**Product**
A folding electric multirotor drone for farms. It sprays liquid crop treatment or spreads granules and seed.

**Who needs it and why**
- Contractors and growers with small, steep or terraced plots that tractors cannot enter.
- They do both jobs with one aircraft and carry it in a van.

**Goals**
- Carry 10 litres of liquid, or 10 kg of granules, on any one flight.
- Fly a 9-minute sortie that starts full and ends empty.
- Full thrust at least 1.6 times the fully loaded weight, for gusts.
- Take granules up to 5 mm, from 0.65 to 1 kg per litre. Put out 10 kg of the 1 kg per litre kind in 5 minutes or less, over a band 4 m wide from 3 m up.
- Change from one job to the other in the field with hand tools, without opening the electronics.
- Follow planned rows, warn of obstacles ahead and show the pilot the view forward.

**Limits**
- Folded: within 1.3 x 1.3 m and 1.15 m high.
- Ready to fly but unloaded, with battery: 22 kg at most, for two people to lift.
- At least 100 mm clear of the ground, for stubble.
- Withstands spray, fertiliser dust and hosing down.

**Must fit**
- The battery our customers own: 44.4 V, 16 Ah, 4.2 kg, 194 x 156 x 68 mm. It is changed by hand, without tools.

**Volume and cost**
- 50 a year.
- Works cost of 7,000 euros at most, with little money for tooling.

**Maker**
A drone workshop with machining, sheet metal, composites, welding, printing and electronics assembly. Regular suppliers cover castings, mouldings, extrusions, formed plastics and rubber.

# The design

**What the load asks of the rotors**

I budget 19 kg for the aircraft with battery and one kit, so it takes off at 29 kg. Flying both kits at once would add mass without adding payload, so only one flies at a time.

Four rotors or six? On 700 mm arms, six motors stand 700 mm apart. With 100 mm between tips they take 600 mm propellers, 1.70 m² in all. Four motors stand 990 mm apart and take 762 mm (30 inch) propellers, 1.82 m² in all, with two fewer motors, controllers and hinges. An X of four also leaves both sides of the body free for hoppers. The price is that a quadcopter cannot stay up on three rotors.

Each rotor lifts 29 x 9.81 / 4 = 71 N in the hover. The air then moves at √(71 / (2 x 1.225 x 0.456)) = 8 m/s. With a propeller efficiency of 0.6 and a drive efficiency of 0.85, four rotors take about 4,400 W full and 2,400 W empty. With pump and electronics, nine minutes at the mean is about 520 Wh of the pack's 710.

I estimate 0.0445 N m of torque per newton of thrust. The hover then needs 3.2 N m of the motor's rated 3.6, and the 6 N m peak gives about 135 N a rotor. The motors drive the propellers directly.

The hoppers set the arm length. At 700 mm, a blade tip passes a hopper's wall by 74 mm. At 650 mm that falls to 26 mm. A 34 inch propeller would save power but leaves 23 mm on these arms.

**Two kits on one airframe**

The tank hangs between the legs. Its tail reaches behind the hull, so it can be filled from above. A granule hopper in that place would need the same tail, whose floor slopes only about 27 degrees, and granules would stay on it. So granules ride in two hoppers, 245 mm to either side, filled from the top. If one meter jams while the other hopper empties, 5 kg at 245 mm is 12 N m, or 6 N more or less on each rotor.

The battery lies between hull and tank. Standing it on the tank would tie it to the sprayer, so its tray hangs from four arms on the tank's clamps. Once its plug and hoses are parted and eight M5 screws are out, the tank slides rearwards beneath it.

**Arms that fold and still carry thrust**

Rigid arms make the aircraft 1.75 m square over the propellers, too large for the van. Removable arms would part four heavy power connectors daily, amid spray. I hinge each arm 365 mm out and swing it 120 degrees round the body, with the leads passing through a 26 mm bore.

Peak thrust puts 135 x 0.335 = 45 N m on the hinge. The 6 mm pin carries the arm only while it is unlocked. Fork and tongue each end in half a cone, and a sleeve on an M39 x 2 thread wedges the halves together. It opens in 7.5 turns. A plunger latches the folded arm.

The inner tube is 30 x 1.5 mm. At its outer clamp it carries 135 x 0.534 = 72 N m, or 79 MPa, against about 275 for 6061-T6. Carbon tubes would save about 0.26 kg over four arms, 1% of take-off mass. I keep stock aluminium tube for the cost target.

**Frame and hull**

Two laser-cut 2 mm aluminium plates stand 50 mm apart, with milled clamps between them at 100 and 162 mm from the centre. The power board sits in the well, and the flight controller on a deck above. The shells keep weather out and carry little more than the camera, so their skin is 1.4 mm thick, printed in PA12. Fifty a year does not repay an injection mould.

**Legs**

Straight tubes meet in printed PA12 fittings. The legs lean 22 degrees, and printing puts that angle into their upper sockets and the tank clamps without special set-ups. A 2 g landing puts 142 N on a leg. Over the 132 mm from skid to brace that is 19 N m, or about 90 MPa in the 18 x 1 mm lower tube. I use 7075-T6, which yields near 500. All of it on one leg would make about 350 MPa. The printed fittings have still to be worked out for both landings. Cross rods tie the two sides together and carry the spreader.

**Liquid**

The tank is rotationally moulded HDPE, whose tooling is cheap for a closed shape. Its floor falls to a sump with a screw-out strainer. A bought 5 L/min diaphragm pump feeds four nozzles, one under each motor pod. Ten litres in nine minutes needs 1.1 L/min.

**Granules**

- **Meter.** Each rotor has six pockets of 84 mm² by 26 mm, or 13 cm³ a turn. At 100 rpm two rotors deliver 2.6 L/min. A rubber lip wipes the pockets, so granules are not sheared against a hard edge.
- **Disc.** One 206 mm disc serves both hoppers. A disc under each would double motor, hood and guard. At 600 rpm its rim runs at 6.5 m/s. Speeding up 0.043 kg/s takes 0.043 x 63 x 0.103² = 0.03 N m of the motor's 0.06.
- **Gate.** One servo turns a flap in each inlet through 1:1 gears. The stopped meters hold back the hoppers, so the flaps carry only what is in the ducts, about 0.4 litre each. That asks under 0.1 N m of the servo's rated 0.6.
- **Hoppers.** Clear funnels show the level, and the walls are rolled sheet. Each ring stands on a wing of the top plate, and a strap across the hull ties the two rings against their overhang.

**Bought parts, leads and hoses**

Motors, controllers, blades, nozzles, pump, gear motors, servo, radar, camera and satellite receivers are bought. The hover draws about 100 A and full throttle about 270 A for seconds. The battery plug is rated 180 A, 400 A peak, on 25 mm² lead. Arm leads run inside the tubes. Each kit has sealed plugs outside the hull, and the nozzle hoses push into fittings.

**Building and servicing it**

1. Bottom plate, lower clamps and lower shell, then landing gear.
2. Power board, battery tray, arm stubs and top plate.
3. Outer arms, cross rods, avionics and canopy.
4. Either kit, onto the closed hull.
5. Propellers, then battery.

The strap carries loaded hoppers, so they are emptied before it comes off. Should someone forget, the rings' seats on the top plate must still hold a brimful 8.5 kg each. That need is missed so far: the bending of the plate at its seats has to be worked out, and proved with the strap off before the spreading kit is released, and may cost a thicker plate.

**Check against the brief**

- 10 litres or 10 kg: met. The tank holds about 11.7 litres by estimate. The hoppers hold about 17, and 10 kg of the lightest material needs 15.4.
- 9-minute sortie: not shown yet. It takes about 520 Wh spraying. The spreading kit is some 0.7 kg heavier and takes about 540. The pack should keep a fifth of its 710 Wh, which leaves about 570, and my efficiencies are estimates. They must be measured on a thrust stand before release. To be flown.
- Thrust reserve of 1.6: about 1.85 at worst, by estimate. To be tested.
- Granules up to 5 mm: to be tested. The meter's pockets are 14 mm across, and the disc runs 11.5 mm off its guard.
- 10 kg in 5 minutes: 3.8 minutes with full pockets. To be tested.
- 4 m band: to be tested. A granule leaving at 6.5 m/s goes 5 m sideways in a 3 m fall, before drag, but the guard's skirt shields 60 degrees on the right, so the band may be lopsided. If it is, the skirt or the ends of the chutes must change.
- Job change with the hull shut: hand tools do it, though slowly, but in the field it is missed so far. It turns 24 screws and four nozzle rods, and screws without lock nuts need fresh threadlocker as they go in. That takes up to a day to cure fully, so the kits' screws need a lock that holds at once.
- Rows, obstacle warning and forward view: equipment fitted, to be tested.
- Small, steep or terraced plots: missed where neighbouring ground can't be kept clear of people. Those less than 50 m wide may then be lost whole.
- Folded size: met, about 1.17 m square and 1.02 m high with the hoppers on, against 1.3 and 1.15.
- 22 kg unloaded: 19 to 20 kg by estimate. To be weighed.
- Ground clearance: met, 120 mm under the disc's screws, against 100.
- Spray, dust and hosing: sealed and drained, to be tested.
- Battery: met for size and change. The tray is 195 mm long between its lips for the pack's 194, with 80 mm of height for its 68. Two straps and one plug are undone by hand. Whether the customers' packs fit this plug and give 270 A is still to be asked of the buyer.
- Cost: not costed. A priced parts list has to be held against the 7,000 euros before release. Stock tube, laser-cut plate, printed fittings and a single rotational mould serve it.

The weak spots are mine. Each square metre of rotor carries 16 kg, and the full hover uses nearly 90% of rated motor torque. That leaves little for heat or altitude, so the hottest air and greatest height for a full load must be worked out from the motor's data before release. A failed motor brings the aircraft down. So no aircraft is released until its flight controller has been set up and tried to fence each flight to ground cleared of people, and to stop the other three rotors when one fails. The controller also holds the aircraft to 5 m/s and to 5 m above the ground. Nothing aboard measures the ground below, so the plan of each flight carries its surveyed heights, and the limit is tried over a slope before release. The controller must also stop the rotors within 0.5 s. In that time three rotors at full thrust can push the empty aircraft sideways at 3 x 135 / 19 = 21 m/s². It then moves at up to 16 m/s and falls for 1 s, which with its own reach of 1 m makes about 22 m. So everyone stands at least 25 m off, and further below a terrace, by the same sum. Where neighbouring ground can't be kept clear, plots lose their outer rows to it, and those less than 50 m wide may be lost whole. The model still lacks two changes: its top plate is 2 mm thick, not worked out for full hoppers without the strap, and the kits' screws still rely on threadlocker.

design.py (build123d, millimetres) builds the pieces and their assembly, and ends with product, the parts list, where each made piece names the folder of its shop programs. Its other words: bodies: what moves as one, the first standing still; joins: how the copies of a body hold; joints: a tree, each at 0 in the pose drawn; stops: copies that meet at the end of a range; couples: gears, screws, belts and cables; order: each copy with the way it comes from, and how far; show: about six seconds of the product at work; carries: the load of its use; yearly: how many are made in a year; spec: the ratings, loads, sizes and flows of such a product; drives: what moves each axis; tools: tool points with their payload; balances: it walks, flies, swims or balances; harnesses: wires and cables with their ends, holds and runs, cut to length. Part 1 of 4:

FILE: design.py
"""Folding agricultural quadcopter with a 10 litre sprayer, two granule hoppers and a disc spreader. The nose points to -y, the left side to +x."""

import math
from functools import cache

from build123d import *


# Arms: front right, front left, rear left, rear right
ARM_ANGLES = (225, 315, 45, 135)
ARM_Z, HINGE_R, MOTOR_R = 794, 365, 700
TUBE_D, TUBE_WALL, ARM_WALL, STUB_R = 30, 1.5, 1, 94
BUNG_D, BUNG_HOLE, BUNG_T = 28.4, 10, 6

# Holes by screw size: clearance, and close for a screw that keys a tube; the pilot of a 2.9 tapping screw; the hole of an M3 clinch nut
CLEAR, KEY_HOLE = {3: 3.4, 4: 4.5, 5: 5.5}, {3: 3.1, 4: 4.1}
PILOT, CLINCH_HOLE = 2.3, 4.2

# Frame
PLATE_T, WELL_H = 2, 50
FLOOR_Z, ROOF_Z = ARM_Z - WELL_H / 2, ARM_Z + WELL_H / 2
KEEL_Z, SEAM_Z = FLOOR_Z - PLATE_T, ROOF_Z + PLATE_T
PLATE_QUARTER = ((112, 18), (143, 98), (98, 143), (52, 150))
WELL_QUARTER, FLOOR_TONGUE = ((76, 44), (44, 76)), (32, 50)
CLAMP_RS, CLAMP_W, CLAMP_T, CLAMP_BOLT_Y, CLAMP_GAP, CLAMP_THREAD = (100, 162), 46, 8, 18.5, 0.5, 9
PILLAR, BAY_SLOT_Y, LEAD_TIE_BACK, LEAD_TIE_PITCH = (40, 138), 128, 57, 24
LOOM_X, LEAD_Z, GPS_ENTRY, GROMMET_HOLES = 86, 799, (133.5, -46, 800), (20, 12, 25)  # cable entries
LOOM_D, LEAD_D, GPS_CABLE_D, MOTOR_CABLE_D = 6.5, 18.5, 3.2, 4
POST_H, BOARD_T = 6, 1.6
DECK, DECK_POST, DECK_Z = (84, 228), (34, 88), SEAM_Z + POST_H
DECK_TOP = DECK_Z + PLATE_T
POWER_BOARD, POWER_POST, LEAD_PAD_X, LEAD_HOLE = 96, (41, 15), 11, 7.5
PAYLOAD_BOARD, PAYLOAD_POST, PAYLOAD_Y = (78, 56), (34, 23), 84
CONTROLLER, PAD_T = (56, 70, 14), 2
CONTROLLER_PORTS = {  # JST GH sockets: the way that each faces, its place along that side, and its pins
    "front right": (180, 27, 2), "right mast": (180, 11, 4), "rear right": (180, -4, 2), "payload": (180, -22, 14), "front left": (0, -27, 2),
    "left mast": (0, -11, 4), "radar": (0, 5, 4), "rear left": (0, 27, 2), "radio": (270, -14, 4), "supply": (270, 12, 6)}
RADIO, RADIO_Y, RADIO_JACK_X = (48, 34, 12), -85, 16
AERIAL_Z, AERIAL_L, SMA_D, SMA_PITCH = 778, 86, 6.35, 25.4 / 36  # SMA bulkhead, 1/4-36 UNS
POWER_MODULE, POWER_MODULE_Y = (40, 28, 12), -100
REGULATOR, REGULATOR_Y, REGULATOR_EARS = (47, 34, 24), 104, 57

# Shells: a quarter of the plan, and rows of (height, scale across, scale along)
HULL_QUARTER, HULL_CORNER_R, HULL_WALL = ((122, 18), (157, 103), (103, 157), (58, 182)), 24, 2
HULL_SKIN = 1.4  # the shells are covers, and keep the full wall only at their grommets
BELLY_Z, CROWN_Z, GASKET_T, GASKET_SQUEEZE, RIM_W = 732, 852, 3, 1, 5
CANOPY_Z = SEAM_Z + GASKET_T - GASKET_SQUEEZE
BELLY_ROWS = ((BELLY_Z, 0.85, 0.84), (744, 0.93, 0.93), (764, 0.985, 0.985), (792, 1, 1), (SEAM_Z, 1, 0.96))
CANOPY_ROWS = ((CANOPY_Z, 1, 0.96), (833, 0.96, 0.9), (843, 0.86, 0.78), (849, 0.7, 0.61), (CROWN_Z, 0.5, 0.4))
BOOT_R, BOOT_D, WING_W = 194, 36, 110
NOSE_Y, NOSE_Z, PANEL, PANEL_T, PANEL_SCREW_X = -184, 771, (108, 42), 3, 48
LAMP_X, LENS_D, CAMERA_SCREW_X = 30, 16, 16
PANEL_GASKET_T, PANEL_GAP, PANEL_STOP_D = 1.5, 1, 6
QUARTER_WALL, SERVICE_Z, SERVICE_HOLE = (80, 169), 801, 18
HATCH, HATCH_Y, HATCH_TOP, HATCH_LEDGE = (70, 56, 1.5), -76, CROWN_Z + 0.5, 5

# Hinge, measured along the arm from its pin
PIN_Y, PIN_D, FOLD = 27, 6, 120
LUG_R, LUG_H, LUG_FILLET, SLOT_Y, TONGUE_T, TONGUE_R = 6, 20, 6.5, 21.4, 9, 5.4
HEEL_LAND, KNUCKLE_Y = (-11, -7), 30  # the fold's stop
CATCH_X, CATCH_D, CATCH_REACH, CATCH_TRAVEL, CATCH_THREAD, CATCH_PITCH, CATCH_BODY = -9.5, 3, 3, 3.5, 6, 0.75, 9  # the index plunger that holds the folded arm
SHELL_X, CONE_X, CONE_D, COLLAR_D, HINGE_PLAY = 8, (18, 32), (42, 39.6), 42.4, 0.1
HINGE_BORE, HINGE_MOUTH, SOCKET_D, FORK_D, TAIL_D = 26, 32, 30.1, 38, 36
FORK_SOCKET, TONGUE_SOCKET, FORK_SCREW_X, TONGUE_SCREW_X = (-52, -12), (35, 72), -32, 66.3
LOCK_D, LOCK_PITCH, LOCK_TURNS, LOCK_X, RELIEF_W, RELIEF_D = 39, 2, 7.5, (38, 60.5), 4, 35.5  # M39 x 2
SLEEVE_D, SLEEVE_X, SLEEVE_THREAD_X, SLEEVE_GROOVES, GRIP_D, GRIP_W = 48, (18.5, 48.5), 38, (24, 30, 36, 42), 46.4, 2

# Motor pod, measured from the motor's axis on the arm's axis
POD_D, POD_W, POD_TOP, POD_BOTTOM, POD_ROOM, POD_WALL, POD_BACK = 80, 48, 20, 22, 17, 2, 18
POD_CLAMP, POD_EAR, POD_BOLT_XS, POD_BOLT_Y, POD_SCREW_Y, POD_KEY_X = (-108, -68), 10, (-99, -77), 19.5, 34, -88
FIN_PITCH, FIN_GAP, FIN_H, PHASE_X, PHASE_SLOT, POD_LAMP_Z, POD_GAP_X, POD_THREAD = 7, 4, 3, -28, (20, 9), 9, -60, 9
MOTOR_D, MOTOR_H, MOTOR_PCD, BEARING_ZS = 106, 38, 44, (3, 21)
ESC, ESC_X = (56, 36, 14), -10

# Propellers: the hub's angle from +x, each blade's fold, and the sense of turning
PROP_D, BLADE_PIN_R, HUB, HUB_PCD, HUB_PILOT = 762, 28, (80, 24, 12), 20, 10
ROOT_W, ROOT_T, WASHER_T, HUB_PLATE_T, BLADE_FOLD = 26, 8, 0.5, 3, 90
SPRINGS, SPRING_FREE, SPRING_SQUEEZE, BLADE_PIN_L = 3, 0.8, 0.23, 16  # in series, 130 N on each blade root and 0.65 left to flat
HUB_TOP = HUB[2] + ROOT_T + 2 * WASHER_T + SPRINGS * (SPRING_FREE - SPRING_SQUEEZE)
PIN_FLOOR = HUB_TOP + HUB_PLATE_T - BLADE_PIN_L  # the pin's shoulder bears in both hub and hub plate
PROP_ANGLES, BLADE_ANGLES, SPINS = (-46, 42, 149, 38), ((19, -19), (0, 0), (0, 0), (0, 0)), (1, -1, 1, -1)
BLADE_ROWS = (  # from the pin: span, chord, thickness, pitch angle, rise
    (17, 22, 6, 0, 0), (32, 27, 6.5, 6, 0), (60, 52, 7, 17, 0), (95, 68, 7, 17, 1), (150, 63, 6, 13, 4),
    (220, 52, 4.5, 10, 8), (290, 40, 3.5, 8, 13), (335, 31, 2.5, 7, 16), (PROP_D / 2 - BLADE_PIN_R, 20, 2, 6, 17))

# Nozzle rods, measured down from the pod
NOZZLE_X, JOINT_D, JOINT_H, JOINT_STUD = 29, 20, 20, 18
HEAD_D, HEAD_H, ROD_D, ROD_L, HEAD_GRIP, ROD_GRIP, NOZZLE_INLET = 24, 46, 12, 158, 25, 15, (-18, 0, 20)

# Satellite masts
MAST_R, MAST_D, MAST_WALL, MAST_L, MAST_FOOT_Z = 252, 8, 2, 160, 22

# Landing gear; stations are measured along the leg from the skid's axis
SKID_X, SKID_Z, SKID_D, SKID_L, FOAM_L, LEG_Y, LEAN = 420, 16, 20, 564, 130, 76, 22
LOWER_D, UPPER_D, BRACE_D, GEAR_WALL, FITTING_D, SLIP, EARS_W = 18, 20, 16, 1, 28, 0.2, 14
LEG_L = (KEEL_Z - SKID_Z) / math.cos(math.radians(LEAN))
LOWER_LEG, UPPER_LEG, KNEE, BRACE_S, BRACE_L = (13, 413), (338, 788), (335, 395), 352, 122
LOWER_WALL, UPPER_WALL = 1, 0.9  # the lower leg runs on inside the upper one, so that the knee carries no bending
TEE_L, TEE_H, TEE_BOLT_S, KNEE_BOLT_S, SOCKET_BOLT_S, BRACE_BOLT_Y = 40, 48, 34, 376, 748, 50
FOAM_WALL, MIDDLE_FOAM_L = SKID_Z - SKID_D / 2 + 0.25, 2 * LEG_Y - TEE_L - 2
SOCKET_HEAD_D, SOCKET_SCREW = 36, (9, 9)
SOCKET_COLLAR, SOCKET_SEAL_S, SOCKET_GROOVE_D, SOCKET_GROOVE_W = (-41, -18), -29, 33, 3.4
SOCKET_X = SKID_X - LEG_L * math.sin(math.radians(LEAN))
BRACE_X, BRACE_Z = SKID_X - BRACE_S * math.sin(math.radians(LEAN)), SKID_Z + BRACE_S * math.cos(math.radians(LEAN))
CROSS_D, CROSS_L, CROSS_Y, CROSS_RISE, CROSS_BOSS_D = 12, 610, 52, 22, 19
CROSS_CHAMFER = 0.3
CROSS_Z = BRACE_Z + CROSS_RISE
RADAR, RADAR_AT, RADAR_SCREW, RADAR_CLAMP_Z = (92, 126, 28), (272, -134, 535), (28, 28), 525

# Tank: rows of (height, half width, front, rear, front corner, shoulder, half width of the tail) for the centres of its edge radius
TANK_ROWS = ((631, 104, -200, 296, 25, 112, 42), (575, 104, -208, 186, 25, 106, 42), (455, 16, -104, -62, 6, -68, 10))
TANK_EDGE_R, TANK_WALL = 14, 3
TANK_TOP, TANK_SIDE = TANK_ROWS[0][0] + TANK_EDGE_R, TANK_ROWS[0][1] + TANK_EDGE_R
FILLER_Y, FILLER_D, FILLER_Z, FILLER_PITCH, FILLER_THREAD, FILLER_CORE, FILLER_HOLE = 248, 90, 665, 6, 16.5, 86, 76  # S90 x 6 neck, clear of the hull
SUMP_Y, SUMP_Z, SUMP_HOLE, OUTLET_MOUTH = -83, 426, 16, (0, 22, -11)
OUTLET_L, STRAINER_D, STRAINER_THREAD, STRAINER_PITCH, STRAINER_GRIP = 23, 12, 14, 1.5, 6
INSERT_D, INSERT_FLANGE, MOUNT_Z, MOUNT_SCREW_Y, MOUNT_PAD_T, HOSE_D = 9, 2, 602, 21, 4, 8
BATTERY, BATTERY_Y, TRAY_SCREW, STRAP_Y, STRAP_W, STRAP_T, PLUG_X, PLUG_Z = (156, 194, 68), 8, (88, LEG_Y), 42, 25, 1.5, 54, 52
TRAY_LIPS, TRAY_LIP_W, TRAY_PLAY, TRAY_BEND_R, BATTERY_PAD, BATTERY_PAD_X = (9, 25), 100, 0.5, 1.5, (16, 170, 1.5), 64  # front and rear lip
TRAY_T, TRAY_HOLE, TRAY_Z = 1.5, 4.8, TANK_TOP + 4  # the tank slides out under the tray's screws and straps
TRAY_ARM_T, TRAY_ARM_H, TRAY_BOSS = 6, 20, (11, 12)  # the tank clamp's arm that the tray hangs from
BATTERY_Z = TRAY_Z + TRAY_T + BATTERY_PAD[2]
# Pump plate: x runs up the tank's rear slope, y across, z away from the tank
PUMP_X, FLOW_X, MANIFOLD_X, PORT_Z, PUMP_PLATE_T = 78, 160, 228, 28, 3
PUMP_PORT, FLOW_PORT, MANIFOLD_PORT, MANIFOLD_OUTLET = 36, 20, 23, (8, 24)
PUMP_PLATE_SCREWS = ((42, -12), (42, 12), (207, -24), (207, 24))
PUMP_FEET, FLOW_FEET, MANIFOLD_FEET = ((-28, -35), (28, -35), (-28, -70), (28, -70)), ((-12, -22), (12, 22)), ((0, -32), (0, 32))
UNIT_SCREWS = [(x0 + x, y) for x0, feet in ((PUMP_X, PUMP_FEET), (FLOW_X, FLOW_FEET), (MANIFOLD_X, MANIFOLD_FEET)) for x, y in feet]
M8_SOCKETS = {  # mouth, way out and pins of each unit's M8 socket
    "Pump": ((30, -92, PORT_Z), (1, 0, 0), 4), "Flow meter": ((0, -22, PORT_Z + 4), (0, -1, 0), 3),
    "Level sensor": ((-13, 0, 15), (-1, 0, 0), 3), "Radar": ((0, 47, -2), (0, 0, -1), 4)}

# Hoppers
HOPPER_X, CANISTER_D, CANISTER_WALL, CANISTER_TOP = 245, 200, 1, 1016
CANISTER_LEAD_IN, FILL_Z, FILL_MARK = (0.5, 3), 893, (0.3, 2)  # 5 litres, the rated 5 kg of fertiliser, reach the mark at FILL_Z
RING_D, RING_BORE, LEDGE_Z, RING_TOP, RING_SCREW_R, RING_SCREW_ANGLES = 214, 188, 833, 856, 100.5, (130, 160, 200, 230)
RING_COLLAR_TOP, RING_COLLAR_ANGLE, RING_NOSE = 868, 120, (125, 14)
LID_D, LID_T, LID_PLUG, LID_PLUG_D, LID_GROOVE_D, LID_GROOVE_W, LID_SEAL_Z, LID_HOLLOW_D = 206, 3, 12, 197, 193.8, 3, -6, 183
FUNNEL_T, FUNNEL_RIM, NECK_Z, FUNNEL_RIBS, FUNNEL_STEP, FUNNEL_DRAFT = 1, CANISTER_D / 2 - 0.5, (650, 668), (815, 799, 783), (1.2, 3), 1 / 18
METER_D, METER_Z, ROTOR_Z, ROTOR_D, METER_PAD_X, METER_PAD, METER_SCREW, GEARBOX_SEAT_T = 60, (545, 640), 597, 36, -32, (52, 66), (20, 20), 2.5
POCKET_D, POCKET_Z, METER_HUB, METER_HUB_Z, METER_SET_Z = 14, (21, 47), 14, (7, 21), 15  # 13 cm3 a turn
METER_PAD_RISE, METER_END_X, METER_RELIEF, THROAT = 3, 18, (5.5, 8), ((-14, 13), (-7, 14))
WIPER_ANGLE, WIPER_BACK, WIPER_BACK_W, WIPER_T, WIPER_WALL = 30, (27, 32), 6, 2, 2
METER_WALL, METER_BOSS, POWDER_HOLE, POWDER_WAYS = 2, 12, 5, ((11, -24), (10, 27))  # the housing is hollow
COVER_D, COVER_L, COVER_WALL = 41, 84, 1.5
DUCT_D, DUCT_WALL, DUCT_BORE, DUCT_Z, DUCT_BEND_R, DUCT_ANGLE = 44, 1.2, 40, (328, 562), 40, 48
CUFF_D, CUFF_L, CUFF_END_PLAY, CUFF_SEAL, CUFF_GROOVE_D, CUFF_GROOVE_W = 45.6, 21, 4, 6, 48.8, 4  # each end of a duct slides and tilts in an O-ring
TIE_SCREW, TIE_Z, TIE_W, TIE_T = (135, 7), 857, 12, 2

# Spreader, measured from the disc's axis
HOOD_D, HOOD_WALL, HOOD_RIM_Z, TOWER_D, TOWER_Z, TOWER_FLOOR = 232, 1.5, 188, 62, (175, 350), 4
HANGER_SCREW, HANGER_T, HANGER_FORK, HANGER_BOLT_X = (25, 25), 4, (50, 19), 16
INLET_X, INLET_Y, INLET_TOP_X, TOWER_LEAD_Z = 70, 36, 82, 337
CHUTE_X, CHUTE_Z = 52, (160, 226)  # the chutes end on opposite sides of the hub
GUARD_SCREW_Z, GUARD_SCREW_ANGLES = 192, (0, 120, 240)
DISC_D, DISC_Z, DISC_T, VANES, VANE_T = 206, 122, 2.5, 6, 2
DISC_HUB_D, DISC_HUB_H, DISC_FLANGE, DISC_PCD, DISC_SET_Z = 16, 45, (36, 5), 26, 39
GATE_Z, GATE_D, GATE_L, GATE_FLAT, GATE_FLAT_L, FLAP_D, FLAP_T, GATE_BOSS = 270, 6, 196, 1.5, 39.5, 38.8, 1, (12, 45)
GEAR_MODULE, GEAR_TEETH, GEAR_W, GEAR_BACKLASH, GEAR_X, GEAR_HUB, GEAR_SET = 1, 36, 5, 0.15, -42, (14, 15), 10
SERVO_X, SERVO_Y, SERVO_LEAD = -25, INLET_Y + GEAR_MODULE * GEAR_TEETH, (10.1, 0, -22.7)
CASE_X, CASE_Y, CASE_Z, CASE_SPLIT, CASE_WALL, SERVO_SEAT_T = -46, (13, 94), (247, 312), 31, 1.5, 7  # the gear case
SERVO_HOLES = [(x, y) for x in (-34.85, 14.65) for y in (-5, 5)]  # standard servo, ears 49.5 x 10
GEARBOX_OFFSET, GEARBOX_PCD, METER_GEARS, DISC_GEARS, CAN_L, TAG_L, TAG_PITCH = 7, 31, 24, 19, 30.8, 6, 22  # 37 mm spur gear motor
DUCT_RUN = math.hypot(HOPPER_X - INLET_TOP_X, CROSS_Y - INLET_Y)
DUCT_SKEW = math.degrees(math.asin((CROSS_Y - INLET_Y) / DUCT_RUN))

CUT = Mode.SUBTRACT
UP, DOWN = (0, 0, 1), (0, 0, -1)


# Features that many pieces share

def corners(x, y):
    return [(x, y), (-x, y), (-x, -y), (x, -y)]


def polar(radius, angle):
    return radius * math.cos(math.radians(angle)), radius * math.sin(math.radians(angle))


def bolt_circle(d, count, start=45):
    return [polar(d / 2, start + 360 / count * k) for k in range(count)]


def both_ways(quarter):
    """The whole outline from its first quarter."""
    half = [*quarter, *[(-x, y) for x, y in reversed(quarter)]]
    return half + [(-x, -y) for x, y in half]


def at(point, axis=UP, x_dir=None):
    return Location(Plane(origin=point, z_dir=axis, x_dir=x_dir))


def leg_x(z):
    return SKID_X - (z - SKID_Z) * math.tan(math.radians(LEAN))


def boss(d, start, end, mode=Mode.ADD):
    start, end = Vector(start), Vector(end)
    with Locations(at((start + end) / 2, end - start)):
        Cylinder(d / 2, (end - start).length, mode=mode)


def bore(d, start, end):
    boss(d, start, end, CUT)


def posts(d, points, z0, z1, mode=Mode.ADD):
    with Locations(*[(x, y, (z0 + z1) / 2) for x, y in points]):
        Cylinder(d / 2, abs(z1 - z0), mode=mode)


def holes(d, points, z0, z1):
    posts(d, points, z0, z1, CUT)


def block(xs, ys, zs, mode=Mode.ADD):
    with Locations((sum(xs) / 2, sum(ys) / 2, sum(zs) / 2)):
        Box(abs(xs[1] - xs[0]), abs(ys[1] - ys[0]), abs(zs[1] - zs[0]), mode=mode)


def slab(size, radius, z=0):
    with BuildSketch(Plane.XY.offset(z)) as plan:
        RectangleRounded(size[0], size[1], radius)
    extrude(plan.sketch, size[2])


def turned(profile, axis=Axis.Z, mode=Mode.ADD):
    """Revolves a profile of (diameter, place along the axis)."""
    with BuildSketch(Plane(axis.position, x_dir=axis.direction, z_dir=(0, 1, 0))) as half:
        Polygon(*[(along, d / 2) for d, along in profile], align=None)
    revolve(half.sketch, axis, mode=mode)


def tube(d, wall, z0, z1):
    posts(d, [(0, 0)], z0, z1)
    holes(d - 2 * wall, [(0, 0)], z0, z1)


def socket(d, mouth, floor):
    """A bore with a lead-in at its mouth."""
    bore(d, mouth, floor)
    with Locations(at(mouth, Vector(floor) - Vector(mouth))):
        Cone(d / 2 + 1.6, d / 2, 1.6, mode=CUT)


def pinch_collar(d, height, place):
    """A slit collar round the z of place, with ears at +x that an M3 bolt draws shut."""
    with Locations(place):
        Cylinder(d / 2 + 4, height)
        block((0, d / 2 + 13), (-EARS_W / 2, EARS_W / 2), (-6, 6))
        Cylinder(d / 2, height + 30, mode=CUT)
        block((0, d / 2 + 14), (-0.75, 0.75), (-height, height), CUT)
        bore(CLEAR[3], (d / 2 + 8, -8, 0), (d / 2 + 8, 8, 0))


def gear_outline():
    """Involute teeth of 20 degrees, with a tooth on +x."""
    pitch_r = GEAR_MODULE * GEAR_TEETH / 2
    base_r, root_r, tip_r = pitch_r * math.cos(math.radians(20)), pitch_r - 1.25 * GEAR_MODULE, pitch_r + GEAR_MODULE

    def half_angle(r):
        pressure, nominal = math.acos(min(base_r / r, 1)), math.radians(20)
        return math.degrees((math.pi * GEAR_MODULE / 2 - GEAR_BACKLASH) / (2 * pitch_r) + math.tan(nominal) - nominal - math.tan(pressure) + pressure)

    with BuildSketch() as outline:
        with BuildLine():
            for k in range(GEAR_TEETH):
                middle, following = 360 / GEAR_TEETH * k, 360 / GEAR_TEETH * (k + 1)
                for side in (-1, 1):
                    ThreePointArc(*[polar(r, middle + side * half_angle(r)) for r in (root_r, pitch_r, tip_r)])
                Line(polar(tip_r, middle - half_angle(tip_r)), polar(tip_r, middle + half_angle(tip_r)))
                Line(polar(root_r, middle + half_angle(root_r)), polar(root_r, following - half_angle(root_r)))
        make_face()
    return outline.sketch


ORIGIN = [(0, 0)]
GEARBOX_HOLES = [(x, y - GEARBOX_OFFSET) for x, y in bolt_circle(GEARBOX_PCD, 6, 30)]
GEARBOX_SCREWS = GEARBOX_HOLES[::2]
CLAMP_HOLES = [(0, -CLAMP_BOLT_Y), (0, CLAMP_BOLT_Y)]
CLAMP_BOLTS = [tuple(Vector(r, y).rotate(Axis.Z, a))[:2] for a in ARM_ANGLES for r in CLAMP_RS for y in (-CLAMP_BOLT_Y, CLAMP_BOLT_Y)]
SOCKET_SCREWS = [(x + u, y + v) for x, y in corners(SOCKET_X, LEG_Y) for u, v in corners(*SOCKET_SCREW)]
REGULATOR_SCREWS = [(side * REGULATOR_EARS / 2, REGULATOR_Y) for side in (1, -1)]
PAYLOAD_POSTS = [(x, y + PAYLOAD_Y) for x, y in corners(*PAYLOAD_POST)]
RING_SCREWS = [polar(RING_SCREW_R, a) for a in RING_SCREW_ANGLES]
POD_BOLTS = [(x, y) for x in POD_BOLT_XS for y in (-POD_BOLT_Y, POD_BOLT_Y)]
POD_SCREWS = [(0, -POD_SCREW_Y), (0, POD_SCREW_Y)]
TOP_BOSSES = [(x, y, 9) for x, y in POD_SCREWS]
BOTTOM_BOSSES = [(NOZZLE_X + 2, 0, 18), *TOP_BOSSES]
FIN_GROOVES = [(-58 if abs(k) < 3 else -24, 13, k * FIN_PITCH) for k in range(-3, 4)]
POD_DRAINS = [(x1 if y else x0, y) for x0, x1, y in FIN_GROOVES[::3]]  # in the grooves' ends, inboard and outboard, clear of the controller
WAIST_NORMAL = Vector(HULL_QUARTER[1][1] - HULL_QUARTER[0][1], HULL_QUARTER[1][0] - HULL_QUARTER[0][0]).normalized()
GPS_ENTRIES = [at((side * GPS_ENTRY[0], *GPS_ENTRY[1:]), (side * WAIST_NORMAL.X, WAIST_NORMAL.Y, 0)) for side in (-1, 1)]
LOOM_ENTRIES = [at((side * LOOM_X, 0, BELLY_Z), DOWN) for side in (1, -1)]
QUARTER_NORMAL = Vector(HULL_QUARTER[3][1] - HULL_QUARTER[2][1], HULL_QUARTER[2][0] - HULL_QUARTER[3][0]).normalized()


def quarter_wall(side, end, z):
    """A place on one of the hull's four walls beside nose and tail, with z outward and x downward."""
    return at((side * QUARTER_WALL[0], end * QUARTER_WALL[1], z), (side * QUARTER_NORMAL.X, end * QUARTER_NORMAL.Y, 0), DOWN)


LEAD_ENTRY, SERVICE_ENTRY = quarter_wall(1, 1, LEAD_Z), quarter_wall(1, -1, SERVICE_Z)
LEAD_TIE = quarter_wall(1, 1, ROOF_Z - LEAD_D / 2) * Pos(0, 0, -LEAD_TIE_BACK)
AERIALS = [quarter_wall(1, -1, AERIAL_Z), quarter_wall(-1, 1, AERIAL_Z)]
SOCKETS = [Rot(0, 0, turn) * Pos(SOCKET_X, y, KEEL_Z) for turn in (0, 180) for y in (-LEG_Y, LEG_Y)]
LENSES = [(-LAMP_X, 0), (0, 0), (LAMP_X, 0)]
PANEL_SCREWS = [(side * x, 0) for side in (1, -1) for x in (CAMERA_SCREW_X, PANEL_SCREW_X)]


# Frame

def floor_window():
    """As large as the top plate's well, less the two tongues that carry the power board."""
    with BuildSketch() as window:
        Polygon(*both_ways(WELL_QUARTER), align=None)
        with PolarLocations(FLOOR_TONGUE[0], 2):
            Rectangle(POWER_BOARD, FLOOR_TONGUE[1], align=(Align.MIN, Align.CENTER), mode=CUT)
        fillet(window.vertices(), 8)
    return window.sketch


def make_bottom_plate():
    well = floor_window()
    with BuildPart() as plate:
        with BuildSketch() as plan:
            Polygon(*both_ways(PLATE_QUARTER), align=None)
            fillet(plan.vertices(), 6)
            add(well, mode=CUT)
        extrude(amount=PLATE_T)
        holes(24, [(LOOM_X, 0), (-LOOM_X, 0)], 0, PLATE_T)
        holes(CLEAR[3], CLAMP_BOLTS + corners(*PILLAR) + SOCKET_SCREWS, 0, PLATE_T)
        holes(CLINCH_HOLE, corners(*POWER_POST) + REGULATOR_SCREWS, 0, PLATE_T)
    return plate.part


def make_top_plate():
    with BuildPart() as plate:
        with BuildSketch() as plan:
            with Locations((HOPPER_X, 0)):  # a wing under each hopper ring
                Circle(RING_D / 2)
                Polygon((0, 0), polar(2 * RING_D, 123), polar(2 * RING_D, 237), align=None, mode=Mode.INTERSECT)
            with Locations((HOPPER_X - RING_D / 2, 0)):
                Rectangle(70, WING_W)
            with Locations((HOPPER_X, 0)):
                Circle(RING_BORE / 2, mode=CUT)
            mirror(plan.sketch_local, Plane.YZ)
            Polygon(*both_ways(PLATE_QUARTER), align=None)
            Polygon(*both_ways(WELL_QUARTER), align=None, mode=CUT)
            fillet(plan.vertices(), 3)
            with Locations((0, BAY_SLOT_Y), (0, -BAY_SLOT_Y)):
                SlotOverall(56, 22, mode=CUT)
        extrude(amount=PLATE_T)
        wing_screws = [(side * (HOPPER_X + x), y) for side in (1, -1) for x, y in RING_SCREWS]
        holes(CLEAR[3], CLAMP_BOLTS + corners(*PILLAR) + wing_screws, 0, PLATE_T)
        holes(CLINCH_HOLE, corners(*DECK_POST), 0, PLATE_T)
        holes(6, [tuple((LEAD_TIE * Pos(0, side * LEAD_TIE_PITCH / 2)).position)[:2] for side in (1, -1)], 0, PLATE_T)  # for the battery lead's tie
        holes(CLEAR[4], [polar(CLAMP_RS[0], angle) for angle in ARM_ANGLES], 0, PLATE_T)  # over the stubs' key screws
    return plate.part


def make_deck():
    with BuildPart() as deck:
        with BuildSketch():
            RectangleRounded(*DECK, 8)
            with Locations((0, -48), (0, 46)):
                SlotOverall(50, 10, mode=CUT)
            with Locations((0, PAYLOAD_Y)):
                RectangleRounded(50, 44, 5, mode=CUT)
        extrude(amount=PLATE_T)
        holes(CLEAR[3], corners(*DECK_POST), 0, PLATE_T)
        holes(CLINCH_HOLE, PAYLOAD_POSTS, 0, PLATE_T)
    return deck.part


def clamp_half():
    block((-CLAMP_T / 2, CLAMP_T / 2), (-CLAMP_W / 2, CLAMP_W / 2), (CLAMP_GAP / 2, WELL_H / 2))
    bore(TUBE_D, (-CLAMP_T, 0, 0), (CLAMP_T, 0, 0))


def make_clamp_base():
    with BuildPart() as base:
        clamp_half()
        holes(2.5, CLAMP_HOLES, 0, WELL_H)
        holes(3, CLAMP_HOLES, 0, CLAMP_GAP / 2 + CLAMP_THREAD)
        holes(3, CLAMP_HOLES, WELL_H / 2 - CLAMP_THREAD, WELL_H)
    return base.part


def make_clamp_cap():
    with BuildPart() as cap:
        clamp_half()
        holes(CLEAR[3], CLAMP_HOLES, 0, WELL_H)
        holes(4, ORIGIN, 0, WELL_H)  # for the screw that clocks the tube in the inner clamp
    return cap.part


def make_power_board():
    with BuildPart() as board:
        with BuildSketch():
            RegularPolygon(POWER_BOARD / 2, 8, major_radius=False, rotation=22.5)
        extrude(amount=BOARD_T)
        holes(3.2, corners(*POWER_POST), 0, BOARD_T)
        holes(LEAD_HOLE, [(LEAD_PAD_X, 0), (-LEAD_PAD_X, 0)], 0, BOARD_T)
    return board.part


def make_payload_board():
    with BuildPart() as board:
        block(*[(-side / 2, side / 2) for side in PAYLOAD_BOARD], (0, BOARD_T))
        holes(3.2, corners(*PAYLOAD_POST), 0, BOARD_T)
    return board.part


# Shells

def hull_section(z, across, along, inset=0):
    with BuildSketch(Plane.XY.offset(z)) as plan:
        Polygon(*both_ways([(x * across, y * along) for x, y in HULL_QUARTER]), align=None)
        if inset:
            offset(amount=-inset, kind=Kind.INTERSECTION)
        fillet(plan.vertices(), HULL_CORNER_R * along - inset)
    return plan.sketch


def hull_room(rows, pillar_z):
    """The room inside a shell whose rows run from its closed end to its rim, less the rim's lip and the screw wells."""
    way = 1 if rows[-1][0] > rows[0][0] else -1
    inner = []
    for k, (z, across, along) in enumerate(rows):
        before, after = rows[max(k - 1, 0)], rows[min(k + 1, len(rows) - 1)]
        slope = math.atan2(abs(after[0] - before[0]), HULL_QUARTER[1][0] * (after[1] - before[1]))
        inner.append(hull_section(z + way * HULL_SKIN * (math.cos(slope) if k else 1) * (k < len(rows) - 1), across, along, HULL_SKIN * math.sin(slope) + 0.3))
    with BuildPart() as room:
        loft(inner)
        block((-200, 200), (-200, 200), (rows[-1][0] - way * 4, rows[-1][0] + way), CUT)
        extrude(hull_section(*rows[-1], RIM_W + 2), 5, both=True)
        posts(12, corners(*PILLAR), *pillar_z, CUT)
    return room.part


def grommet_seat(place, hole):
    """A flat pad, one wall thick, round a grommet's hole."""
    with Locations(place):
        boss(hole + 10, (0, 0, -4), (0, 0, 1.5))
        bore(hole + 6, (0, 0, 0), (0, 0, 4))
        bore(hole + 6, (0, 0, -HULL_WALL), (0, 0, -8))
        bore(hole, (0, 0, 1), (0, 0, -8))


def make_lower_shell():
    room, sections = hull_room(BELLY_ROWS, (BELLY_Z, KEEL_Z)), [hull_section(*row) for row in BELLY_ROWS]
    nose = Plane((0, NOSE_Y, NOSE_Z), x_dir=(1, 0, 0), z_dir=(0, 1, 0))
    with BuildPart() as shell:
        loft(sections)
        add(room, mode=CUT)
        for angle in ARM_ANGLES:
            boss(BOOT_D + 7, (*polar(BOOT_R - 17, angle), ARM_Z), (*polar(BOOT_R, angle), ARM_Z))
            bore(BOOT_D, (*polar(BOOT_R - 22, angle), ARM_Z), (*polar(BOOT_R, angle), ARM_Z))
        with BuildSketch(nose):
            SlotOverall(PANEL[0] + 8, PANEL[1] + 8)
        extrude(amount=17)
        with BuildSketch(nose):
            SlotOverall(PANEL[0] + 0.6, PANEL[1] + 0.6)
        extrude(amount=PANEL_T + PANEL_GAP, mode=CUT)
        with BuildSketch(nose):
            RectangleRounded(86, 28, 8)
        extrude(amount=24, mode=CUT)
        for x in (-PANEL_SCREW_X, PANEL_SCREW_X):
            bore(PILOT, (x, NOSE_Y, NOSE_Z), (x, NOSE_Y + 12, NOSE_Z))
        low, high = SOCKET_COLLAR
        for place in SOCKETS:  # collars for the leg sockets' O-rings
            with Locations(place * Rot(0, -LEAN, 0)):
                posts(SOCKET_HEAD_D + 5, ORIGIN, low, high)
                holes(SOCKET_HEAD_D + 1, ORIGIN, low - 20, -4)
                with Locations((0, 0, low)):
                    Cone(SOCKET_HEAD_D / 2 + 2, SOCKET_HEAD_D / 2, 6, mode=CUT)
        holes(7.5, corners(*PILLAR), BELLY_Z, KEEL_Z - 2)
        holes(CLEAR[3], corners(*PILLAR), BELLY_Z, KEEL_Z)
        block((-200, 200), (-WING_W / 2 - 0.3, WING_W / 2 + 0.3), (ROOF_Z, SEAM_Z + 1), CUT)
        for places, hole in (*zip((LOOM_ENTRIES, GPS_ENTRIES, [LEAD_ENTRY]), GROMMET_HOLES), ([SERVICE_ENTRY], SERVICE_HOLE), (AERIALS, 6.6)):
            for place in places:
                grommet_seat(place, hole)
    return shell.part


def make_canopy():
    room, sections = hull_room(CANOPY_ROWS[::-1], (SEAM_Z, CROWN_Z)), [hull_section(*row) for row in CANOPY_ROWS]
    with BuildPart() as canopy:
        loft(sections)
        add(room, mode=CUT)
        posts(10, corners(*PILLAR), SEAM_Z, CANOPY_Z + 1)
        holes(7.5, corners(*PILLAR), SEAM_Z + 2, CROWN_Z)
        holes(CLEAR[3], corners(*PILLAR), SEAM_Z, CROWN_Z)
        for more, depth, mode in ((2, 4, Mode.ADD), (SLIP, HATCH[2], CUT), (-HATCH_LEDGE, 8, CUT)):  # the hatch's frame, seat and opening
            with BuildSketch(Plane.XY.offset(HATCH_TOP)), Locations((0, HATCH_Y)):
                RectangleRounded(HATCH[0] + 2 * more, HATCH[1] + 2 * more, 8 + more)
            extrude(amount=-depth, mode=mode)
    return canopy.part


def make_canopy_hatch():  # smoked, over the status lamps of controller and radio
    with BuildPart() as hatch:
        slab(HATCH, 8)
    return hatch.part


def make_gasket():
    outside, inside = hull_section(0, *BELLY_ROWS[-1][1:]), hull_section(0, *BELLY_ROWS[-1][1:], RIM_W)
    with BuildPart() as gasket:
        extrude(outside, GASKET_T, UP)
        extrude(inside, GASKET_T, UP, mode=CUT)
    return gasket.part


def make_camera_panel():
    with BuildPart() as panel:
        with BuildSketch():
            SlotOverall(*PANEL)
        extrude(amount=PANEL_T)
        chamfer(panel.edges().group_by(Axis.Z)[-1], 0.6)
        posts(PANEL_STOP_D, PANEL_SCREWS, -PANEL_GAP, 0)  # they set the gasket's squeeze
        holes(LENS_D + 0.5, LENSES, 0, PANEL_T)
        holes(CLEAR[3], PANEL_SCREWS, -PANEL_GAP, PANEL_T)
    return panel.part


def make_panel_gasket():  # seals the panel to the hull and to the camera, round each lens
    with BuildPart() as gasket:
        with BuildSketch():
            SlotOverall(*PANEL)
        extrude(amount=PANEL_GASKET_T)
        holes(LENS_D, LENSES, 0, PANEL_GASKET_T)
        holes(PANEL_STOP_D, PANEL_SCREWS, 0, PANEL_GASKET_T)
    return gasket.part


# Arms

STUB_L, STUB_HOLES = HINGE_R + FORK_SOCKET[1] - STUB_R, [r - STUB_R for r in (CLAMP_RS[0], HINGE_R + FORK_SCREW_X)]
ARM_L = MOTOR_R + POD_CLAMP[1] - HINGE_R - TONGUE_SOCKET[0]
ARM_HOLES = [TONGUE_SCREW_X - TONGUE_SOCKET[0], ARM_L + POD_KEY_X - POD_CLAMP[1]]


def make_arm_stub():
    return drilled_tube(TUBE_D, (0, STUB_L), STUB_HOLES, hole=KEY_HOLE[4], wall=TUBE_WALL)


def make_arm_tube():
    return drilled_tube(TUBE_D, (0, ARM_L), ARM_HOLES, hole=KEY_HOLE[3], wall=ARM_WALL)


def make_lead_bung():  # grips the arm's lead and shuts the tube, one on each side of the hinge
    with BuildPart() as bung:
        tube(BUNG_D, (BUNG_D - BUNG_HOLE) / 2, 0, BUNG_T)
    return bung.part


def knuckle_section(x, thickness, reach):
    """The hinge's collar with the root of its lug."""
    with BuildSketch(Plane.YZ.offset(x)) as knuckle:
        Circle(COLLAR_D / 2)
        Rectangle(reach, thickness, align=(Align.MIN, Align.CENTER))
        fillet([v for v in knuckle.vertices() if 0 < v.X < COLLAR_D / 2], LUG_FILLET)
        Circle(HINGE_MOUTH / 2 + 1, mode=CUT)
    return knuckle.sketch


TONGUE_FACE, TONGUE_ROOT, SLOT_W = SHELL_X + HINGE_PLAY, CONE_X[0] - 1, TONGUE_T + HINGE_PLAY
KNUCKLE_X, FLARE = CATCH_X - LUG_R, (HINGE_MOUTH - HINGE_BORE) / 2
CATCH_HOLE = tuple(Vector(0, PIN_Y) + Vector(CATCH_X, 0).rotate(Axis.Z, -FOLD))[:2]  # lies over the plunger when folded
HEEL = [Vector(0, PIN_Y) + Vector(x, SLOT_Y - PIN_Y).rotate(Axis.Z, -FOLD) for x in HEEL_LAND]  # lies flat on the floor of the fork's slot when folded
FORK_OUTSIDE = [(FORK_D - 2, FORK_SOCKET[0]), (FORK_D, FORK_SOCKET[0] + 1), (FORK_D, KNUCKLE_X)]
FORK_MOUTH = [(HINGE_MOUTH, CONE_X[1]), (HINGE_MOUTH, SHELL_X - 0.5), (HINGE_BORE, SHELL_X - 0.5 - FLARE)]  # both mouths flare for the lead
TONGUE_MOUTH = [(HINGE_MOUTH, TONGUE_FACE), (HINGE_BORE, TONGUE_FACE + FLARE)]
FORK_INSIDE = [(SOCKET_D + 1, FORK_SOCKET[0]), (SOCKET_D, FORK_SOCKET[0] + 0.5), (SOCKET_D, FORK_SOCKET[1]), (HINGE_BORE, FORK_SOCKET[1])]
TONGUE_TAIL = [(TAIL_D - 1, TONGUE_SOCKET[1]), (TAIL_D, TONGUE_SOCKET[1] - 0.5), (TAIL_D, LOCK_X[1]), (LOCK_D, LOCK_X[1] - 1.5), (LOCK_D, LOCK_X[0])]
TONGUE_CONE = [(CONE_D[1], LOCK_X[0] - RELIEF_W), (CONE_D[1], CONE_X[1]), (CONE_D[0], CONE_X[0])]
TONGUE_INSIDE = [(SOCKET_D + 1, TONGUE_SOCKET[1]), (SOCKET_D, TONGUE_SOCKET[1] - 0.5), (SOCKET_D, TONGUE_SOCKET[0]), (HINGE_BORE, TONGUE_SOCKET[0])]


def tongue_blade():
    with BuildSketch() as plan:
        with BuildLine():
            Polyline((0, PIN_Y - TONGUE_R), (TONGUE_ROOT, PIN_Y - TONGUE_R), (TONGUE_ROOT, KNUCKLE_Y), HEEL[0] + (LUG_R, 0), *HEEL,
                     Vector(0, PIN_Y) + Vector(polar(TONGUE_R, 270 - FOLD)))
            CenterArc((0, PIN_Y), TONGUE_R, 270 - FOLD, FOLD)
        make_face()
    return plan.sketch


def fork_lug():
    with BuildSketch() as plan, Locations((CATCH_X / 2, PIN_Y)):
        SlotOverall(LUG_R - KNUCKLE_X, 2 * LUG_R)
    return plan.sketch


def make_hinge_fork():
    knuckle, lug = knuckle_section(KNUCKLE_X, LUG_H, PIN_Y), fork_lug()
    with BuildPart() as fork:
        turned([*FORK_OUTSIDE, (CONE_D[0], KNUCKLE_X), *zip(CONE_D, CONE_X), *FORK_MOUTH, *reversed(FORK_INSIDE)], Axis.X)
        extrude(knuckle, LUG_R - KNUCKLE_X)
        extrude(lug, LUG_H / 2, both=True)
        block((KNUCKLE_X, SHELL_X), (SLOT_Y, 40), (-SLOT_W / 2, SLOT_W / 2), CUT)
        block((SHELL_X, 40), (0, 30), (-30, 30), CUT)  # the tongue brings the other half of the cone
        holes(PIN_D, [(0, PIN_Y)], -LUG_H, LUG_H)
        holes(CATCH_THREAD, [(CATCH_X, PIN_Y)], -LUG_H, 0)
        holes(4, [(FORK_SCREW_X, 0)], -FORK_D, FORK_D)
    return fork.part


def make_hinge_tongue():
    knuckle, plan = knuckle_section(TONGUE_FACE, TONGUE_T, KNUCKLE_Y), tongue_blade()
    with BuildPart() as tongue:
        turned([*TONGUE_TAIL, (RELIEF_D, LOCK_X[0]), (RELIEF_D, LOCK_X[0] - RELIEF_W), *TONGUE_CONE, (CONE_D[0], TONGUE_FACE),
                *TONGUE_MOUTH, *reversed(TONGUE_INSIDE)], Axis.X)
        extrude(knuckle, TONGUE_ROOT - TONGUE_FACE)
        extrude(plan, TONGUE_T / 2, both=True)
        block((0, CONE_X[1] + HINGE_PLAY), (-30, 0), (-30, 30), CUT)
        holes(PIN_D, [(0, PIN_Y)], -LUG_H, LUG_H)
        holes(CATCH_D + 0.2, [CATCH_HOLE], -LUG_H, LUG_H)
        holes(3, [(TONGUE_SCREW_X, 0)], -TAIL_D, TAIL_D)
    return tongue.part


SLEEVE_MOUTH_D = CONE_D[0] - (CONE_D[0] - CONE_D[1]) * (SLEEVE_X[0] - CONE_X[0]) / (CONE_X[1] - CONE_X[0])


def make_lock_sleeve():
    (start, end), half = SLEEVE_X, GRIP_W / 2
    with BuildPart() as sleeve:
        turned([(SLEEVE_MOUTH_D, start), (SLEEVE_D - 2, start), (SLEEVE_D, start + 1), (SLEEVE_D, end - 1), (SLEEVE_D - 2, end), (LOCK_D, end),
                (LOCK_D, SLEEVE_THREAD_X), (CONE_D[1], SLEEVE_THREAD_X), (CONE_D[1], CONE_X[1])], Axis.X)
        for x in SLEEVE_GROOVES:
            turned([(GRIP_D, x - half), (SLEEVE_D + 2, x - half), (SLEEVE_D + 2, x + half), (GRIP_D, x + half)], Axis.X, CUT)
    return sleeve.part


def pod_plan():
    with BuildSketch() as plan:
        Circle(POD_D / 2)
        Rectangle(-POD_CLAMP[0], POD_W, align=(Align.MAX, Align.CENTER))
        fillet([v for v in plan.vertices() if -POD_D / 2 < v.X < 0], 40)
        fillet(plan.vertices().group_by(Axis.X)[0], 3)
    return plan.sketch


def pod_room(bosses):
    """The pocket for the controller, less bosses of (x, y, diameter) that grow from its wall."""
    with BuildSketch() as room:
        add(pod_plan())
        offset(amount=-POD_WALL)
        with Locations((POD_CLAMP[1], 0)):
            Rectangle(POD_D, POD_D, align=(Align.MAX, Align.CENTER), mode=CUT)
        smooth = [Vector(v) for v in room.vertices() if v.X > POD_CLAMP[1] + 1]
        for x, y, d in bosses:
            with Locations(at((x, y, 0), UP, (x, y, 0))):
                Circle(d / 2, mode=CUT)
        sharp = [v for v in room.vertices() if Vector(v).length > POD_D / 2 - POD_WALL - 0.1 and all((Vector(v) - s).length > 0.1 for s in smooth)]
        fillet(sharp, 4.5)
    return room.sketch


def pod_ears(z):
    """The steps on both sides of the clamp, where its screws sit."""
    with BuildSketch(Plane.XY.offset(z)) as steps:
        with Locations(*[(POD_CLAMP[1] - 32.5, side * (TUBE_D / 2 + 15)) for side in (1, -1)]):
            RectangleRounded(60, 30, 4.5)
    return steps.sketch


def pod_half(height, way, bosses):
    plan, room, ears = pod_plan(), pod_room(bosses), pod_ears(way * POD_EAR)
    with BuildPart() as half:
        extrude(plan, height, (0, 0, way))
        extrude(room, POD_ROOM, (0, 0, way), mode=CUT)
        bore(TUBE_D, (POD_CLAMP[0], 0, 0), (POD_CLAMP[1] + 1, 0, 0))
        block((POD_CLAMP[0], POD_GAP_X), (-POD_W, POD_W), (0, way * CLAMP_GAP / 2), CUT)  # so that the screws squeeze the tube
        extrude(ears, height, (0, 0, way), mode=CUT)
    return half.part

def make_pod_top():
    with BuildPart() as pod:
        add(pod_half(POD_TOP, 1, TOP_BOSSES))
        holes(CLEAR[4], POD_BOLTS + bolt_circle(MOTOR_PCD, 4), 0, POD_TOP)
        holes(3, [(POD_KEY_X, 0)], 0, POD_TOP)  # for the screw that clocks the pod
        holes(3, POD_SCREWS, 0, POD_THREAD)
        holes(2.5, POD_SCREWS, 0, POD_THREAD + 2)
        with BuildSketch():  # for the motor's leads
            with Locations((PHASE_X, 0)):
                SlotOverall(*PHASE_SLOT, rotation=90)
        extrude(amount=POD_TOP, mode=CUT)
        bore(5, (POD_D / 2 - 5, 0, POD_LAMP_Z), (POD_D / 2 + 1, 0, POD_LAMP_Z))
    return pod.part


def make_pod_bottom():
    with BuildPart() as pod:
        add(pod_half(POD_BOTTOM, -1, BOTTOM_BOSSES))
        block((POD_CLAMP[0], POD_CLAMP[1] - POD_WALL), (-POD_W, POD_W), (-POD_BOTTOM, -POD_BACK), CUT)
        holes(4, POD_BOLTS, 0, -POD_BOTTOM)
        holes(CLEAR[3], POD_SCREWS + POD_DRAINS, 0, -POD_BOTTOM)
        holes(6, [(NOZZLE_X, 0)], 0, -POD_BOTTOM)
        with BuildSketch(Plane.XY.offset(-POD_BOTTOM)):
            for x0, x1, y in FIN_GROOVES:
                with Locations(((x0 + x1) / 2, y)):
                    SlotCenterToCenter(x1 - x0, FIN_GAP)
        extrude(amount=FIN_H, mode=CUT)
    return pod.part


BLADE_PINS = [(BLADE_PIN_R, 0), (-BLADE_PIN_R, 0)]
HUB_STOP = BLADE_PIN_R - ROOT_W / 2 - 0.1  # a folded blade's shank meets the boss


def make_propeller_hub():
    with BuildPart() as hub:
        with BuildSketch():
            SlotOverall(*HUB[:2])
        extrude(amount=HUB[2])
        block((-HUB_STOP, HUB_STOP), (-HUB[1] / 2, HUB[1] / 2), (0, HUB_TOP))
        holes(HUB_PILOT, ORIGIN, 0, HUB_TOP)
        holes(CLEAR[3], bolt_circle(HUB_PCD, 4), 0, HUB_TOP)
        holes(5, BLADE_PINS, 0, HUB_TOP)
        holes(PIN_D, BLADE_PINS, PIN_FLOOR, HUB_TOP)
    return hub.part


def make_hub_plate():
    with BuildPart() as plate:
        with BuildSketch():
            SlotOverall(*HUB[:2])
        extrude(amount=HUB_PLATE_T)
        holes(CLEAR[3], bolt_circle(HUB_PCD, 4), 0, HUB_PLATE_T)
        holes(PIN_D, BLADE_PINS, 0, HUB_PLATE_T)
    return plate.part


def make_rod_head():
    with BuildPart() as head:
        turned([(0, -HEAD_H), (ROD_D + 5, -HEAD_H), (HEAD_D, -14), (HEAD_D, 0), (0, 0)])
        socket(ROD_D + SLIP, (0, 0, -HEAD_H), (0, 0, HEAD_GRIP - HEAD_H))
        holes(7, ORIGIN, -JOINT_STUD - 1, 0)
    return head.part


def make_nozzle_rod():
    with BuildPart() as rod:
        tube(ROD_D, GEAR_WALL, 0, ROD_L)
    return rod.part


MAST_COLLAR = at((0, 0, 0), (1, 0, 0), (0, -1, 0))


def make_mast_foot():
    with BuildPart() as foot:
        turned([(0, 10), (20, 10), (20, 26), (14, 48), (0, 48)])
        pinch_collar(TUBE_D, 22, MAST_COLLAR)
        socket(MAST_D + SLIP, (0, 0, 48), (0, 0, MAST_FOOT_Z))
    return foot.part


def make_mast():
    with BuildPart() as mast:
        tube(MAST_D, MAST_WALL, 0, MAST_L)
    return mast.part


# Landing gear

def drilled_tube(d, ends, across_x=(), across_y=(), hole=CLEAR[3], wall=GEAR_WALL):
    with BuildPart() as piece:
        tube(d, wall, *ends)
        for z in across_x:
            bore(hole, (-d, 0, z), (d, 0, z))
        for z in across_y:
            bore(hole, (0, -d, z), (0, d, z))
    return piece.part


def make_skid():
    return drilled_tube(SKID_D, (-SKID_L / 2, SKID_L / 2), (-LEG_Y, LEG_Y))


def make_lower_leg():
    return drilled_tube(LOWER_D, (0, LOWER_LEG[1] - LOWER_LEG[0]), (TEE_BOLT_S - LOWER_LEG[0], KNEE_BOLT_S - LOWER_LEG[0]), wall=LOWER_WALL)


def make_upper_leg():
    return drilled_tube(UPPER_D, (0, UPPER_LEG[1] - UPPER_LEG[0]), [KNEE_BOLT_S - UPPER_LEG[0]], [SOCKET_BOLT_S - UPPER_LEG[0]], wall=UPPER_WALL)


def make_brace():
    return drilled_tube(BRACE_D, (-BRACE_L / 2, BRACE_L / 2), (-BRACE_BOLT_Y, BRACE_BOLT_Y))


def make_cross_rod():
    with BuildPart() as rod:
        tube(CROSS_D, GEAR_WALL, -CROSS_L / 2, CROSS_L / 2)
        chamfer(rod.edges().filter_by(GeomType.CIRCLE), CROSS_CHAMFER)
        for side in (1, -1):
            bore(PILOT, (0, 0, side * BRACE_X), (CROSS_D, 0, side * BRACE_X))
            bore(CLEAR[3], (0, -CROSS_D, side * HANGER_BOLT_X), (0, CROSS_D, side * HANGER_BOLT_X))
    return rod.part


def bolt_seat(y, z):
    boss(9, (-FITTING_D / 2 - 0.5, y, z), (FITTING_D / 2 + 0.5, y, z))
    bore(CLEAR[3], (-FITTING_D, y, z), (FITTING_D, y, z))


def make_skid_tee():
    with BuildPart() as tee:
        boss(FITTING_D, (0, -TEE_L / 2, 0), (0, TEE_L / 2, 0))
        boss(FITTING_D - 2, (0, 0, 0), (0, 0, TEE_H))
        bolt_seat(0, 0)
        bolt_seat(0, TEE_BOLT_S)
        for side in (1, -1):
            socket(SKID_D + SLIP, (0, side * TEE_L / 2, 0), (0, 0, 0))
        socket(LOWER_D + SLIP, (0, 0, TEE_H), (0, 0, LOWER_LEG[0]))
    return tee.part


def make_knee():
    low, high = (s - BRACE_S for s in KNEE)
    with BuildPart() as knee:
        turned([(0, low), (FITTING_D - 3, low), (FITTING_D, low + 3), (FITTING_D, high - 3), (FITTING_D - 3, high), (0, high)])
        boss(BRACE_D + 8, (0, 0, 0), (0, 36, 0))
        bolt_seat(0, KNEE_BOLT_S - BRACE_S)
        bolt_seat(LEG_Y - BRACE_BOLT_Y, 0)
        socket(LOWER_D + SLIP, (0, 0, low), (0, 0, 0))
        socket(UPPER_D + SLIP, (0, 0, high), (0, 0, UPPER_LEG[0] - BRACE_S))
        socket(BRACE_D + SLIP, (0, 36, 0), (0, LEG_Y - BRACE_L / 2, 0))
    return knee.part


def make_leg_socket():
    with BuildPart() as piece:
        with Locations(Rot(0, -LEAN, 0) * Rot(0, 0, 90)):
            boss(SOCKET_HEAD_D, (0, 0, 10), (0, 0, -42))
            with Locations((0, 0, -47)):
                Cone(FITTING_D / 2, SOCKET_HEAD_D / 2, 10)
            boss(FITTING_D, (0, 0, -52), (0, 0, -76))
            groove = [SOCKET_SEAL_S + side * SOCKET_GROOVE_W / 2 for side in (-1, 1)]
            holes(SOCKET_HEAD_D + 1, ORIGIN, *groove)
            posts(SOCKET_GROOVE_D, ORIGIN, *groove)
            bolt_seat(0, SOCKET_BOLT_S - LEG_L)
            socket(UPPER_D + SLIP, (0, 0, -76), (0, 0, UPPER_LEG[1] - LEG_L))
        block((-40, 40), (-40, 40), (0, 40), CUT)
        holes(4, corners(*SOCKET_SCREW), 0, -8)
    return piece.part


def rod_sleeve(y, z, length):
    """Holds a cross rod, with the seat of the screw that pins it."""
    boss(CROSS_BOSS_D, (-length / 2, y, z), (length / 2, y, z))
    posts(8, [(0, y)], z, z + CROSS_BOSS_D / 2 + 0.5)
    holes(PILOT, [(0, y)], z, z + CROSS_BOSS_D)
    for side in (1, -1):
        socket(CROSS_D + SLIP, (side * length / 2, y, z), (0, y, z))


def make_saddle():
    with BuildPart() as saddle:
        block((-6, 6), (-CROSS_Y, CROSS_Y), (CROSS_RISE - 7, CROSS_RISE + 4))
        block((-6, 6), (-20, 20), (0, CROSS_RISE))
        with Locations(at((0, 0, 0), (0, 1, 0), DOWN)):
            pinch_collar(BRACE_D, 44, Location())
        for y in (-CROSS_Y, CROSS_Y):
            rod_sleeve(y, CROSS_RISE, 20)
    return saddle.part


CLAMP_PAD_X = TANK_SIDE + INSERT_FLANGE - leg_x(MOUNT_Z)
HOSE_EYE = Vector(CLAMP_PAD_X + 7, 0, -30)


def make_tank_clamp():
    pad, tip, under = CLAMP_PAD_X, TRAY_SCREW[0] - leg_x(MOUNT_Z), TRAY_Z + TRAY_T - MOUNT_Z
    with BuildPart() as clamp:
        with BuildSketch(Plane.XZ) as arm:  # reaches over the tank's shoulder and carries the battery tray, so that the tank can come off
            Polygon((pad, 0), (-UPPER_D / 2, 0), (pad + TRAY_ARM_T, under + TRAY_ARM_H), (tip, under + TRAY_BOSS[1] - 2), (tip, under), (pad, under), align=None)
            fillet(arm.vertices().sort_by_distance((pad, under, 0))[:2], 8)
        extrude(amount=TRAY_ARM_T / 2, both=True)
        posts(TRAY_BOSS[0], [(tip, 0)], under, under + TRAY_BOSS[1])
        holes(5, [(tip, 0)], under, under + 10)
        with BuildSketch(Plane.YZ.offset(pad)):
            RectangleRounded(2 * MOUNT_SCREW_Y + 18, 30, 8)
        extrude(amount=MOUNT_PAD_T)
        block((pad, 0), (-6, 6), (-12, 9))
        block((pad, pad + 10), (-4, 4), (HOSE_EYE.Z, 0))
        with Locations(at(HOSE_EYE, (0, 1, 0))):  # an eye for the front nozzle's hose
            tube(HOSE_D + 5, 2.5, -5, 5)
        pinch_collar(UPPER_D, 32, Rot(0, -LEAN, 0))
        for y in (-MOUNT_SCREW_Y, MOUNT_SCREW_Y):
            bore(CLEAR[5], (pad, y, 0), (pad + MOUNT_PAD_T, y, 0))
    return clamp.part


RADAR_CLAMP = Vector(leg_x(RADAR_CLAMP_Z), -LEG_Y, RADAR_CLAMP_Z)


def make_radar_bracket():
    seat = Vector(RADAR_AT) - RADAR_CLAMP
    with BuildPart() as bracket:
        boss(18, (0, 0, 0), seat)
        block((-20, 120), (seat.Y, seat.Y - 20), (-40, 40), CUT)
        with BuildSketch(Plane(seat, x_dir=(1, 0, 0), z_dir=(0, 1, 0))):
            RectangleRounded(2 * RADAR_SCREW[0] + 12, 2 * RADAR_SCREW[1] + 12, 6)
            with Locations(*corners(*RADAR_SCREW)):
                Circle(CLEAR[3] / 2, mode=CUT)
        extrude(amount=MOUNT_PAD_T)
        pinch_collar(UPPER_D, 32, Rot(0, -LEAN, 0) * Rot(0, 0, 180))
    return bracket.part


# Tank

def slope(column, share):
    """A place on the tank's front (2) or rear (3) slope, with x up the slope and z outward."""
    low, high = (Vector(0, row[column], row[0]) for row in (TANK_ROWS[2], TANK_ROWS[1]))
    along = (high - low).normalized()
    out = Vector(0, along.Z, -along.Y) * (1 if column == 3 else -1)
    return at(low + (high - low) * share + out * TANK_EDGE_R, out, along)


LEVEL_SEAT = slope(2, 0.5)
SLOPE_SEATS = [slope(3, 0) * Pos(x, y) for x, y in PUMP_PLATE_SCREWS]
SIDE_SEATS = [at((x, y + dy, MOUNT_Z), (x, 0, 0)) for x, y in corners(TANK_SIDE, LEG_Y) for dy in (-MOUNT_SCREW_Y, MOUNT_SCREW_Y)]


def filler_thread(root_d, crest_d, z):
    """One turn of the filler's moulded thread, from height z upward."""
    with BuildPart() as bead:
        with BuildLine():
            Helix(FILLER_PITCH, FILLER_PITCH, FILLER_CORE / 2, (0, 0, z))
        with BuildSketch(Plane.XZ):
            Polygon((root_d / 2, z - 1.6), (crest_d / 2, z - 0.7), (crest_d / 2, z + 0.7), (root_d / 2, z + 1.6), align=None)
        sweep(is_frenet=True)
    return bead.part
